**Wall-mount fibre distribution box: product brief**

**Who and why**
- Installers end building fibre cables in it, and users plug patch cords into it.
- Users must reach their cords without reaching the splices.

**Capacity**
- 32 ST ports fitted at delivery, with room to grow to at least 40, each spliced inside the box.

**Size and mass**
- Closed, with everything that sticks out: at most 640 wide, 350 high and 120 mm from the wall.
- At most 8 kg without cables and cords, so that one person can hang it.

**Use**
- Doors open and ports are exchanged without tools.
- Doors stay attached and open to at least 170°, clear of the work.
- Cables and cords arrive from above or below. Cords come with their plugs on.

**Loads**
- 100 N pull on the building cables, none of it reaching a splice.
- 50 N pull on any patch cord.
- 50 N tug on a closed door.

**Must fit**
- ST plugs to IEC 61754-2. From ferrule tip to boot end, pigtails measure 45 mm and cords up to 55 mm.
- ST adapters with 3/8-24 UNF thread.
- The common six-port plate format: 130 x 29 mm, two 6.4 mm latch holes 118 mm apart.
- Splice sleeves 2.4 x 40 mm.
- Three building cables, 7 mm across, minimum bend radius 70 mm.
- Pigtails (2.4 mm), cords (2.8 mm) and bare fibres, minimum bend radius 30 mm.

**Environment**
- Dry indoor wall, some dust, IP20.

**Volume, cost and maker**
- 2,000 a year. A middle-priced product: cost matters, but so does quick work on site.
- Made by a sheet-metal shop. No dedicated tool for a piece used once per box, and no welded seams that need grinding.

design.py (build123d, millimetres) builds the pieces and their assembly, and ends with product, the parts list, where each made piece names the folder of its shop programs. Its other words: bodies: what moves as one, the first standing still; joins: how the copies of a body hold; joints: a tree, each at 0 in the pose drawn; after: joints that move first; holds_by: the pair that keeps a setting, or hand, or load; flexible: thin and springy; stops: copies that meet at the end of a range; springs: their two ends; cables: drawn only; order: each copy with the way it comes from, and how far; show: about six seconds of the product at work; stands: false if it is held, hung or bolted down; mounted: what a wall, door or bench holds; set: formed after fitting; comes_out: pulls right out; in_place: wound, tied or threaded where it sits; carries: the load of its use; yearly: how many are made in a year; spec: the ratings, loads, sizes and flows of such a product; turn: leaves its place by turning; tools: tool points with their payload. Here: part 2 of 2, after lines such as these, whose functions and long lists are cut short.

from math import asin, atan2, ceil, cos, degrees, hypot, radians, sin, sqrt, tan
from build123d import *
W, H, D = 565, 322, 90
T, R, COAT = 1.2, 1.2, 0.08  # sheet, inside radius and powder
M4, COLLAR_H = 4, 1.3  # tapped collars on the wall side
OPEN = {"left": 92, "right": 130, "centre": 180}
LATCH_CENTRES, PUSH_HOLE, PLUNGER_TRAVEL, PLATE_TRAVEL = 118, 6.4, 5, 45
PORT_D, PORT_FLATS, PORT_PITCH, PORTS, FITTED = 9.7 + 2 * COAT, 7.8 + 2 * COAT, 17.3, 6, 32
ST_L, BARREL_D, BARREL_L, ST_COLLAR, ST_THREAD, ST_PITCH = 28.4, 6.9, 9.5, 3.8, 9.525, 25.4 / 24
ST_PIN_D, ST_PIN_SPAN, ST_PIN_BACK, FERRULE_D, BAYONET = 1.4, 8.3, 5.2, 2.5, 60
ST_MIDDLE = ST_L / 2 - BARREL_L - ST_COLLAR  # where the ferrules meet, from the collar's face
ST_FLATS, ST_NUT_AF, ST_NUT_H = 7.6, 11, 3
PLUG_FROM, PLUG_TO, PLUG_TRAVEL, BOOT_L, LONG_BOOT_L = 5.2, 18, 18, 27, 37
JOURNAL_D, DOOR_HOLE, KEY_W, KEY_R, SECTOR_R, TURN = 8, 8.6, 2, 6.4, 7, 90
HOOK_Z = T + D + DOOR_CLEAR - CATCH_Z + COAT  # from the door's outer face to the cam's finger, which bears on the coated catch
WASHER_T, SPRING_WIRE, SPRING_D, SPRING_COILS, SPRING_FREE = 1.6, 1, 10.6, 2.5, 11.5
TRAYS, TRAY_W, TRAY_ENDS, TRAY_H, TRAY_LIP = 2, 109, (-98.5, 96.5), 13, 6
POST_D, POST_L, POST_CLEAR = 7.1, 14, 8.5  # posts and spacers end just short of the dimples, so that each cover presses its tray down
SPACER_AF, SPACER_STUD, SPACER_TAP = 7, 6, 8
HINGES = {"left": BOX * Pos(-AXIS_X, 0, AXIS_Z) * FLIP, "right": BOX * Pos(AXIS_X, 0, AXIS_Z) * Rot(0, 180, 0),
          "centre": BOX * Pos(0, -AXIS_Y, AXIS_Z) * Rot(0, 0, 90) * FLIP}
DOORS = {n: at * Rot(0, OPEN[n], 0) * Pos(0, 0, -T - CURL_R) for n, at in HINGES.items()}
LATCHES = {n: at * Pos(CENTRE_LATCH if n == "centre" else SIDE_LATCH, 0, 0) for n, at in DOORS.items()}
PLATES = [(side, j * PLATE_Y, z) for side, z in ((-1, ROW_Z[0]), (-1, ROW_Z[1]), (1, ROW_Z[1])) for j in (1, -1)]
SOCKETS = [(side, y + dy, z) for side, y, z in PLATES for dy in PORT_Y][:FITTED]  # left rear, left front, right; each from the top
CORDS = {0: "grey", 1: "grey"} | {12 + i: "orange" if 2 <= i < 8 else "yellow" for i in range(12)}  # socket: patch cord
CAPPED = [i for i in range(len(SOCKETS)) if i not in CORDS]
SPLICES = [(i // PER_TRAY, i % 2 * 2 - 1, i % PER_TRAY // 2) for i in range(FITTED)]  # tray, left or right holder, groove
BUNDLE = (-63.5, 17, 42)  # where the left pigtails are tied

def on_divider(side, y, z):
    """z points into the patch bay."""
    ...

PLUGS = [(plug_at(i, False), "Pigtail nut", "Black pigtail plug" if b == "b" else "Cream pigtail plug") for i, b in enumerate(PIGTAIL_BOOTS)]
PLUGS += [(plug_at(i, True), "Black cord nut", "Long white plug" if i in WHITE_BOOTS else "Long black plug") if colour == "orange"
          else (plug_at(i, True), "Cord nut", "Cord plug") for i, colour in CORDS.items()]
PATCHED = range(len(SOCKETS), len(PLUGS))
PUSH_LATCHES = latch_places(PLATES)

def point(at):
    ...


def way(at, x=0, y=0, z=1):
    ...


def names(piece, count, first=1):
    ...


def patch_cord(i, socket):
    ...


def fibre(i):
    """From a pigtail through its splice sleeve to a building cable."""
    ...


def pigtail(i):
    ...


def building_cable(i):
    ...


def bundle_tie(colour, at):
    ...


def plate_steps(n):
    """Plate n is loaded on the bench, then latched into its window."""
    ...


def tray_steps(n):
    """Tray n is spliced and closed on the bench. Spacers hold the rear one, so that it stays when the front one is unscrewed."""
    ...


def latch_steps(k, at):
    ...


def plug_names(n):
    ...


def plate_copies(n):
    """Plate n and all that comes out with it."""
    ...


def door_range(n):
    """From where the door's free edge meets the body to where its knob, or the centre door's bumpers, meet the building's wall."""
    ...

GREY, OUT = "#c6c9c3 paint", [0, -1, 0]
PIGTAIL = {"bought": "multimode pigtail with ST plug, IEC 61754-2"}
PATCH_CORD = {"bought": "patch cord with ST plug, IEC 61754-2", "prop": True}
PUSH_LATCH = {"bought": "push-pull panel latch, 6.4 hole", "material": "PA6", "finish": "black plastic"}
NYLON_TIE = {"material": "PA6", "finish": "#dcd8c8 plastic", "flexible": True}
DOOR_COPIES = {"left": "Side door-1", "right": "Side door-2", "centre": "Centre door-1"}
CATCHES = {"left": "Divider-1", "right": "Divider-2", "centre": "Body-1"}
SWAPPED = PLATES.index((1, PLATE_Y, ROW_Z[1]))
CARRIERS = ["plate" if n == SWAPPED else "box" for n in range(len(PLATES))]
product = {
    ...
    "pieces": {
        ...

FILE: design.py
        "Latch washer": {"bought": "ISO7089 M8"},
        "Latch screw": {"bought": "TAPPING 2.9x9.5"},
        "Post": {"bought": "STANDOFF M4x14"},
        "Spacer": {"bought": "hexagon spacer M4 x 14, male-female", "material": "steel", "finish": "zinc steel",
                   "threads": [{"male": True, "d": M4, "pitch": 0.7, "from": [0, 0, 0], "to": [0, 0, -SPACER_STUD]},
                               {"male": False, "d": M4, "pitch": 0.7, "from": [0, 0, POST_L], "to": [0, 0, POST_L - SPACER_TAP]}]},
        "Door bumper": {"bought": "FOOT 20x12"},

        "Holder screw": {"bought": "ISO7380 M4x5"},
        "Cover screw": {"bought": "ISO7380 M4x6", "finish": "zinc steel"},
        "Bracket screw": {"bought": "ISO7380 M4x6"},
        "Wall screw": {"bought": "slotted pan-head wall screw 4.8 x 32", "material": "steel", "finish": "zinc steel"},
        "ST adapter": {"bought": "ST adapter, threaded 3/8-24 UNF, with split sleeve", "material": "zinc", "finish": "nickel", "grams": 6.5,
                       "threads": [{"male": True, "d": ST_THREAD, "pitch": ST_PITCH, "from": [0, 0, 0], "to": [0, 0, 2 * ST_MIDDLE + ST_COLLAR]}]},
        "Adapter nut": {"bought": "panel nut 3/8-24 UNF, 11 across flats", "material": "brass", "finish": "nickel",
                        "threads": [{"male": False, "d": ST_THREAD, "pitch": ST_PITCH, "from": [0, 0, 0], "to": [0, 0, ST_NUT_H]}]},
        "Dust cap": {"bought": "dust cap for ST adapters", "material": "rubber", "finish": "#b3121f plastic"},
        "Snap rivet": {"bought": "split-shank snap rivet, 6.4 hole", "material": "PA6", "finish": "black plastic", "flexible": True},
        "Push latch sleeve": PUSH_LATCH | {"flexible": True},
        "Push latch plunger": PUSH_LATCH,
        "Pigtail nut": PIGTAIL | {"material": "zinc", "finish": "nickel"},
        "Black pigtail plug": PIGTAIL | {"material": "TPE", "finish": "black rubber"},
        "Cream pigtail plug": PIGTAIL | {"material": "TPE", "finish": "#ddd6b4 plastic"},
        "Cord nut": PATCH_CORD | {"material": "zinc", "finish": "nickel"},
        "Black cord nut": PATCH_CORD | {"material": "PBT-GF30", "finish": "black plastic"},
        "Cord plug": PATCH_CORD | {"material": "TPE", "finish": "black rubber"},
        "Long black plug": PATCH_CORD | {"material": "TPE", "finish": "black rubber"},
        "Long white plug": PATCH_CORD | {"material": "TPE", "finish": "white plastic"},
        "Splice sleeve": {"bought": "fusion splice protection sleeve 2.4 x 40", "material": "LDPE", "finish": "clear"},
        "Cable clip": {"bought": "self-adhesive cable clip 44 x 18", "material": "PVC", "finish": "#a4a8a6 plastic"},
        "Cable tie": NYLON_TIE | {"bought": "cable tie 4.6 x 120"},
        "Tray tie": NYLON_TIE | {"bought": "cable tie 2.5 x 100"},
        "Clip tie": NYLON_TIE | {"bought": "cable tie 2.5 x 80"},
    },
    "bodies": {
        "box": ["Body-1"],
        "plate": plate_copies(SWAPPED),
        **{f"{part} {k}": [name] for k, n in enumerate(PATCHED, 1) for part, name in zip(("bayonet", "cord"), plug_names(n))},
        **{f"{n} door": [DOOR_COPIES[n], f"Latch washer-{k}", f"Latch spring-{k}"] + (["Centre pin-1", *names("Door bumper", 2)] if n == "centre" else [])
           for k, n in enumerate(DOORS, 1)},
        **{f"{n} latch": [f"Latch knob-{k}", f"Latch cam-{k}", f"Latch screw-{k}"] for k, n in enumerate(DOORS, 1)},
        **{f"plunger {k}": [name] for k, name in enumerate(names("Push latch plunger", 12), 1)},
    },
    "joins": [
        *[[name, "Body-1", "weld"] for name in names("Divider", 2)],  # spot welds in the end tabs and the rear flange; three more close each corner of the body
        *[[name, "Body-1", "stake"] for name in names("Side pin", 2)],
        ["Centre pin-1", "Centre door-1", "stake"],
        *[[name, "Centre door-1", "glue"] for name in names("Door bumper", 2)],
        *[[name, "Body-1", "snap"] for name in names("Grommet", 8)],
        *[[name, f"Divider-{1 + (k >= 8)}", "snap"] for k, name in enumerate(names("Push latch sleeve", 12)) if CARRIERS[k // 2] == "box"],
        *[[name, "Divider-2", "snap"] for name in names("Snap rivet", 4)],
        *[[f"Dust cap-{k}", f"ST adapter-{i + 1}", "press"] for k, i in enumerate(CAPPED, 1)],
        *[[name, "Tray holder-1", "press"] for name in names("Post", 2)],  # clinched, with a flush head
        *[[name, f"Splice tray-{1 + k // 2}", "glue"] for k, name in enumerate(names("Splice holder", 4))],
        *[[f"Splice sleeve-{k}", f"Splice holder-{2 * tray + 1 + (side > 0)}", "clamp"] for k, (tray, side, _) in enumerate(SPLICES, 1)],
        *[[f"Tray cover-{k + 1}", f"Splice tray-{k + 1}", "snap"] for k in range(TRAYS)],
        ["Cable clip-1", "Body-1", "glue"],
        *[[name, "Cable bracket-1", "tie"] for name in names("Cable tie", 2)],
        *[[name, f"Splice tray-{1 + k // 2}", "tie"] for k, name in enumerate(names("Tray tie", 4))],
        ["Clip tie-1", "Cable clip-1", "tie"],
    ],
    "joints": [
        *[{"name": f"{n} door", "type": "hinge", "on": "box", "moves": f"{n} door", "at": point(at), "axis": way(at, 0, 1, 0),
           "range": door_range(n), "after": {f"{n} latch": TURN}, "holds_by": [f"Latch cam-{k}", CATCHES[n]]} for k, (n, at) in enumerate(HINGES.items(), 1)],
        *[{"name": f"{n} latch", "type": "hinge", "on": f"{n} door", "moves": f"{n} latch", "at": point(at), "axis": way(at), "range": [0, TURN],
           "holds_by": [f"Latch spring-{k}", f"Latch cam-{k}"]} for k, (n, at) in enumerate(LATCHES.items(), 1)],
        {"name": "plate", "type": "slide", "on": "box", "moves": "plate", "at": point(on_divider(*PLATES[SWAPPED])), "axis": [1, 0, 0], "range": [0, PLATE_TRAVEL],
         "comes_out": True, "after": {"plunger 9": PLUNGER_TRAVEL, "plunger 10": PLUNGER_TRAVEL}, "holds_by": ["Push latch sleeve-9", "Divider-2"]},
        *[{"name": f"plunger {k}", "type": "slide", "on": CARRIERS[(k - 1) // 2], "moves": f"plunger {k}", "at": point(at), "axis": way(at), "range": [0, PLUNGER_TRAVEL],
           "holds_by": [f"Push latch sleeve-{k}", f"Push latch plunger-{k}"]} for k, at in enumerate(PUSH_LATCHES, 1)],
        *[{"name": f"cord {k}", "type": "slide", "on": "box", "moves": f"cord {k}", "at": point(PLUGS[n][0]), "axis": way(PLUGS[n][0]), "range": [0, PLUG_TRAVEL],
           "comes_out": True, "after": {f"bayonet {k}": -BAYONET}} for k, n in enumerate(PATCHED, 1)],
        *[{"name": f"bayonet {k}", "type": "hinge", "on": f"cord {k}", "moves": f"bayonet {k}", "at": point(PLUGS[n][0]), "axis": way(PLUGS[n][0]),
           "range": [-BAYONET, 0], "holds_by": plug_names(n)} for k, n in enumerate(PATCHED, 1)],
    ],
    "stops": [
        *[{"joint": f"{n} door", "at": door_range(n)[0], "between": [DOOR_COPIES[n], CATCHES[n]]} for n in DOORS],
        *[{"joint": f"{n} latch", "at": at, "between": [f"Latch knob-{k}", DOOR_COPIES[n]]} for k, n in enumerate(DOORS, 1) for at in (0, TURN)],
        {"joint": "plate", "at": 0, "between": ["Adapter plate-5", "Divider-2"]},
    ],
    "springs": [{"copy": f"Latch spring-{k}", "from": [f"{n} door", point(at * Pos(0, 0, T + WASHER_T))], "to": [f"{n} latch", point(at * Pos(0, 0, HOOK_Z))]}
                for k, (n, at) in enumerate(LATCHES.items(), 1)],
    "cables": [*map(building_cable, range(3)), *map(pigtail, range(FITTED)), *map(fibre, range(FITTED)),
               *[patch_cord(i, socket) for i, socket in enumerate(CORDS)],
               bundle_tie("nylon", Pos(*BUNDLE)), bundle_tie("red", Pos(-165, -H / 2 - 49, 23) * Rot(0, 0, -103))],
    "order": [
        {"put": ["Body-1"]},
        {"put": names("Divider", 2), "from": OUT, "travel": D},  # then the weldment is coated
        {"put": ["Centre door-1"], "from": [0, 0, -1], "travel": 15},
        {"put": ["Centre pin-1"], "from": [-1, 0, 0], "travel": 420},
        *[{"put": [DOOR_COPIES[n]], "from": way(DOORS[n], 1, 0, 0), "travel": 20} for n in ("left", "right")],
        {"put": names("Side pin", 2), "from": [0, 0, 1], "travel": H + 8},
        *[step for k, at in enumerate(LATCHES.values(), 1) for step in latch_steps(k, at)],
        {"put": names("Door bumper", 2), "from": [0, 1, 0], "travel": 15},
        {"put": names("Grommet", 6), "from": OUT, "travel": 65},
        {"put": names("Grommet", 2, 7), "path": [[0, 0, 12], [0, -D, 0]]},
        {"group": "holder", "steps": [{"put": ["Tray holder-1"]}, {"put": names("Post", 2), "from": [0, 1, 0], "travel": 30}]},
        {"put": ["@holder"], "from": OUT, "travel": D},
        {"put": ["Cable bracket-1", "Cable clip-1"], "from": OUT, "travel": D},
        {"put": names("Holder screw", 2) + names("Bracket screw", 2), "from": OUT, "travel": 120},
        {"put": names("Blank plate", 2), "path": [[10, 0, 0], [0, -D, 0]]},
        {"put": names("Snap rivet", 4), "from": [1, 0, 0], "travel": 15},
        *[step for n in range(len(PLATES)) for step in plate_steps(n)],
        *[{"put": [f"Dust cap-{k}" for k, i in enumerate(CAPPED, 1) if SOCKETS[i][0] == side], "from": [side, 0, 0], "travel": 15} for side in (-1, 1)],
        {"put": names("Wall screw", 4), "from": OUT, "travel": 120},  # from here on, on site
        {"put": names("Cable tie", 2), "in_place": "tied"},
        *[step for n in range(TRAYS) for step in tray_steps(n)],
        *[{"put": plug_names(n), "turn": {"at": point(at), "axis": way(at), "angle": -BAYONET}, "from": way(at), "travel": PLUG_TRAVEL} for n, (at, _, _) in enumerate(PLUGS)],
        {"put": ["Clip tie-1"], "in_place": "tied"},
    ],
    "show": [
        {"move": {"bayonet 3": -BAYONET, "plunger 9": PLUNGER_TRAVEL, "plunger 10": PLUNGER_TRAVEL}, "seconds": 0.3},
        {"move": {"cord 3": PLUG_TRAVEL, "plate": PLATE_TRAVEL / 2}, "seconds": 0.5},
        {"move": {"cord 3": 0, "plate": 0}, "seconds": 0.5},
        {"move": {"bayonet 3": 0, "plunger 9": 0, "plunger 10": 0} | {f"{n} latch": TURN for n in DOORS}, "seconds": 0.4},
        {"move": {f"{n} door": -OPEN[n] for n in DOORS}, "seconds": 1.8},
        {"move": {f"{n} latch": 0 for n in DOORS}, "seconds": 0.6},
        {"move": {f"{n} latch": TURN for n in DOORS}, "seconds": 0.6},
        {"move": {f"{n} door": 0 for n in DOORS}, "seconds": 1.6},
        {"move": {f"{n} latch": 0 for n in DOORS}, "seconds": 0.3},
    ],
    "stands": False,
    "mounted": ["Body-1", *names("Wall screw", 4)],
    "carries": [{"on": ["Cable bracket-1"], "newtons": 100}],
    "spec": {"ip": 20, "grams": 7200, "mates": [["ST adapter-1", "3/8-24"], ["Adapter plate-1", "holes 118"], ["ST adapter-1", "ST"]],
             "loads": [{"on": "ST adapter-15", "newtons": 50, "way": [-1, 0, 0]}, {"on": "ST adapter-4", "newtons": 50, "way": [1, 0, 0]},  # a cord pulled, a plug pushed home
                       {"joint": "left latch", "newton_metres": 0.8}],
             # An adapter plate is drawn out by its two plungers, 9 and 10 for this one; its pigtails follow on their slack loops
             "swap": {"pull": [1, 0, 0], "grip": "Push latch plunger-9", "release": "plunger 9", "tools": False}},
}
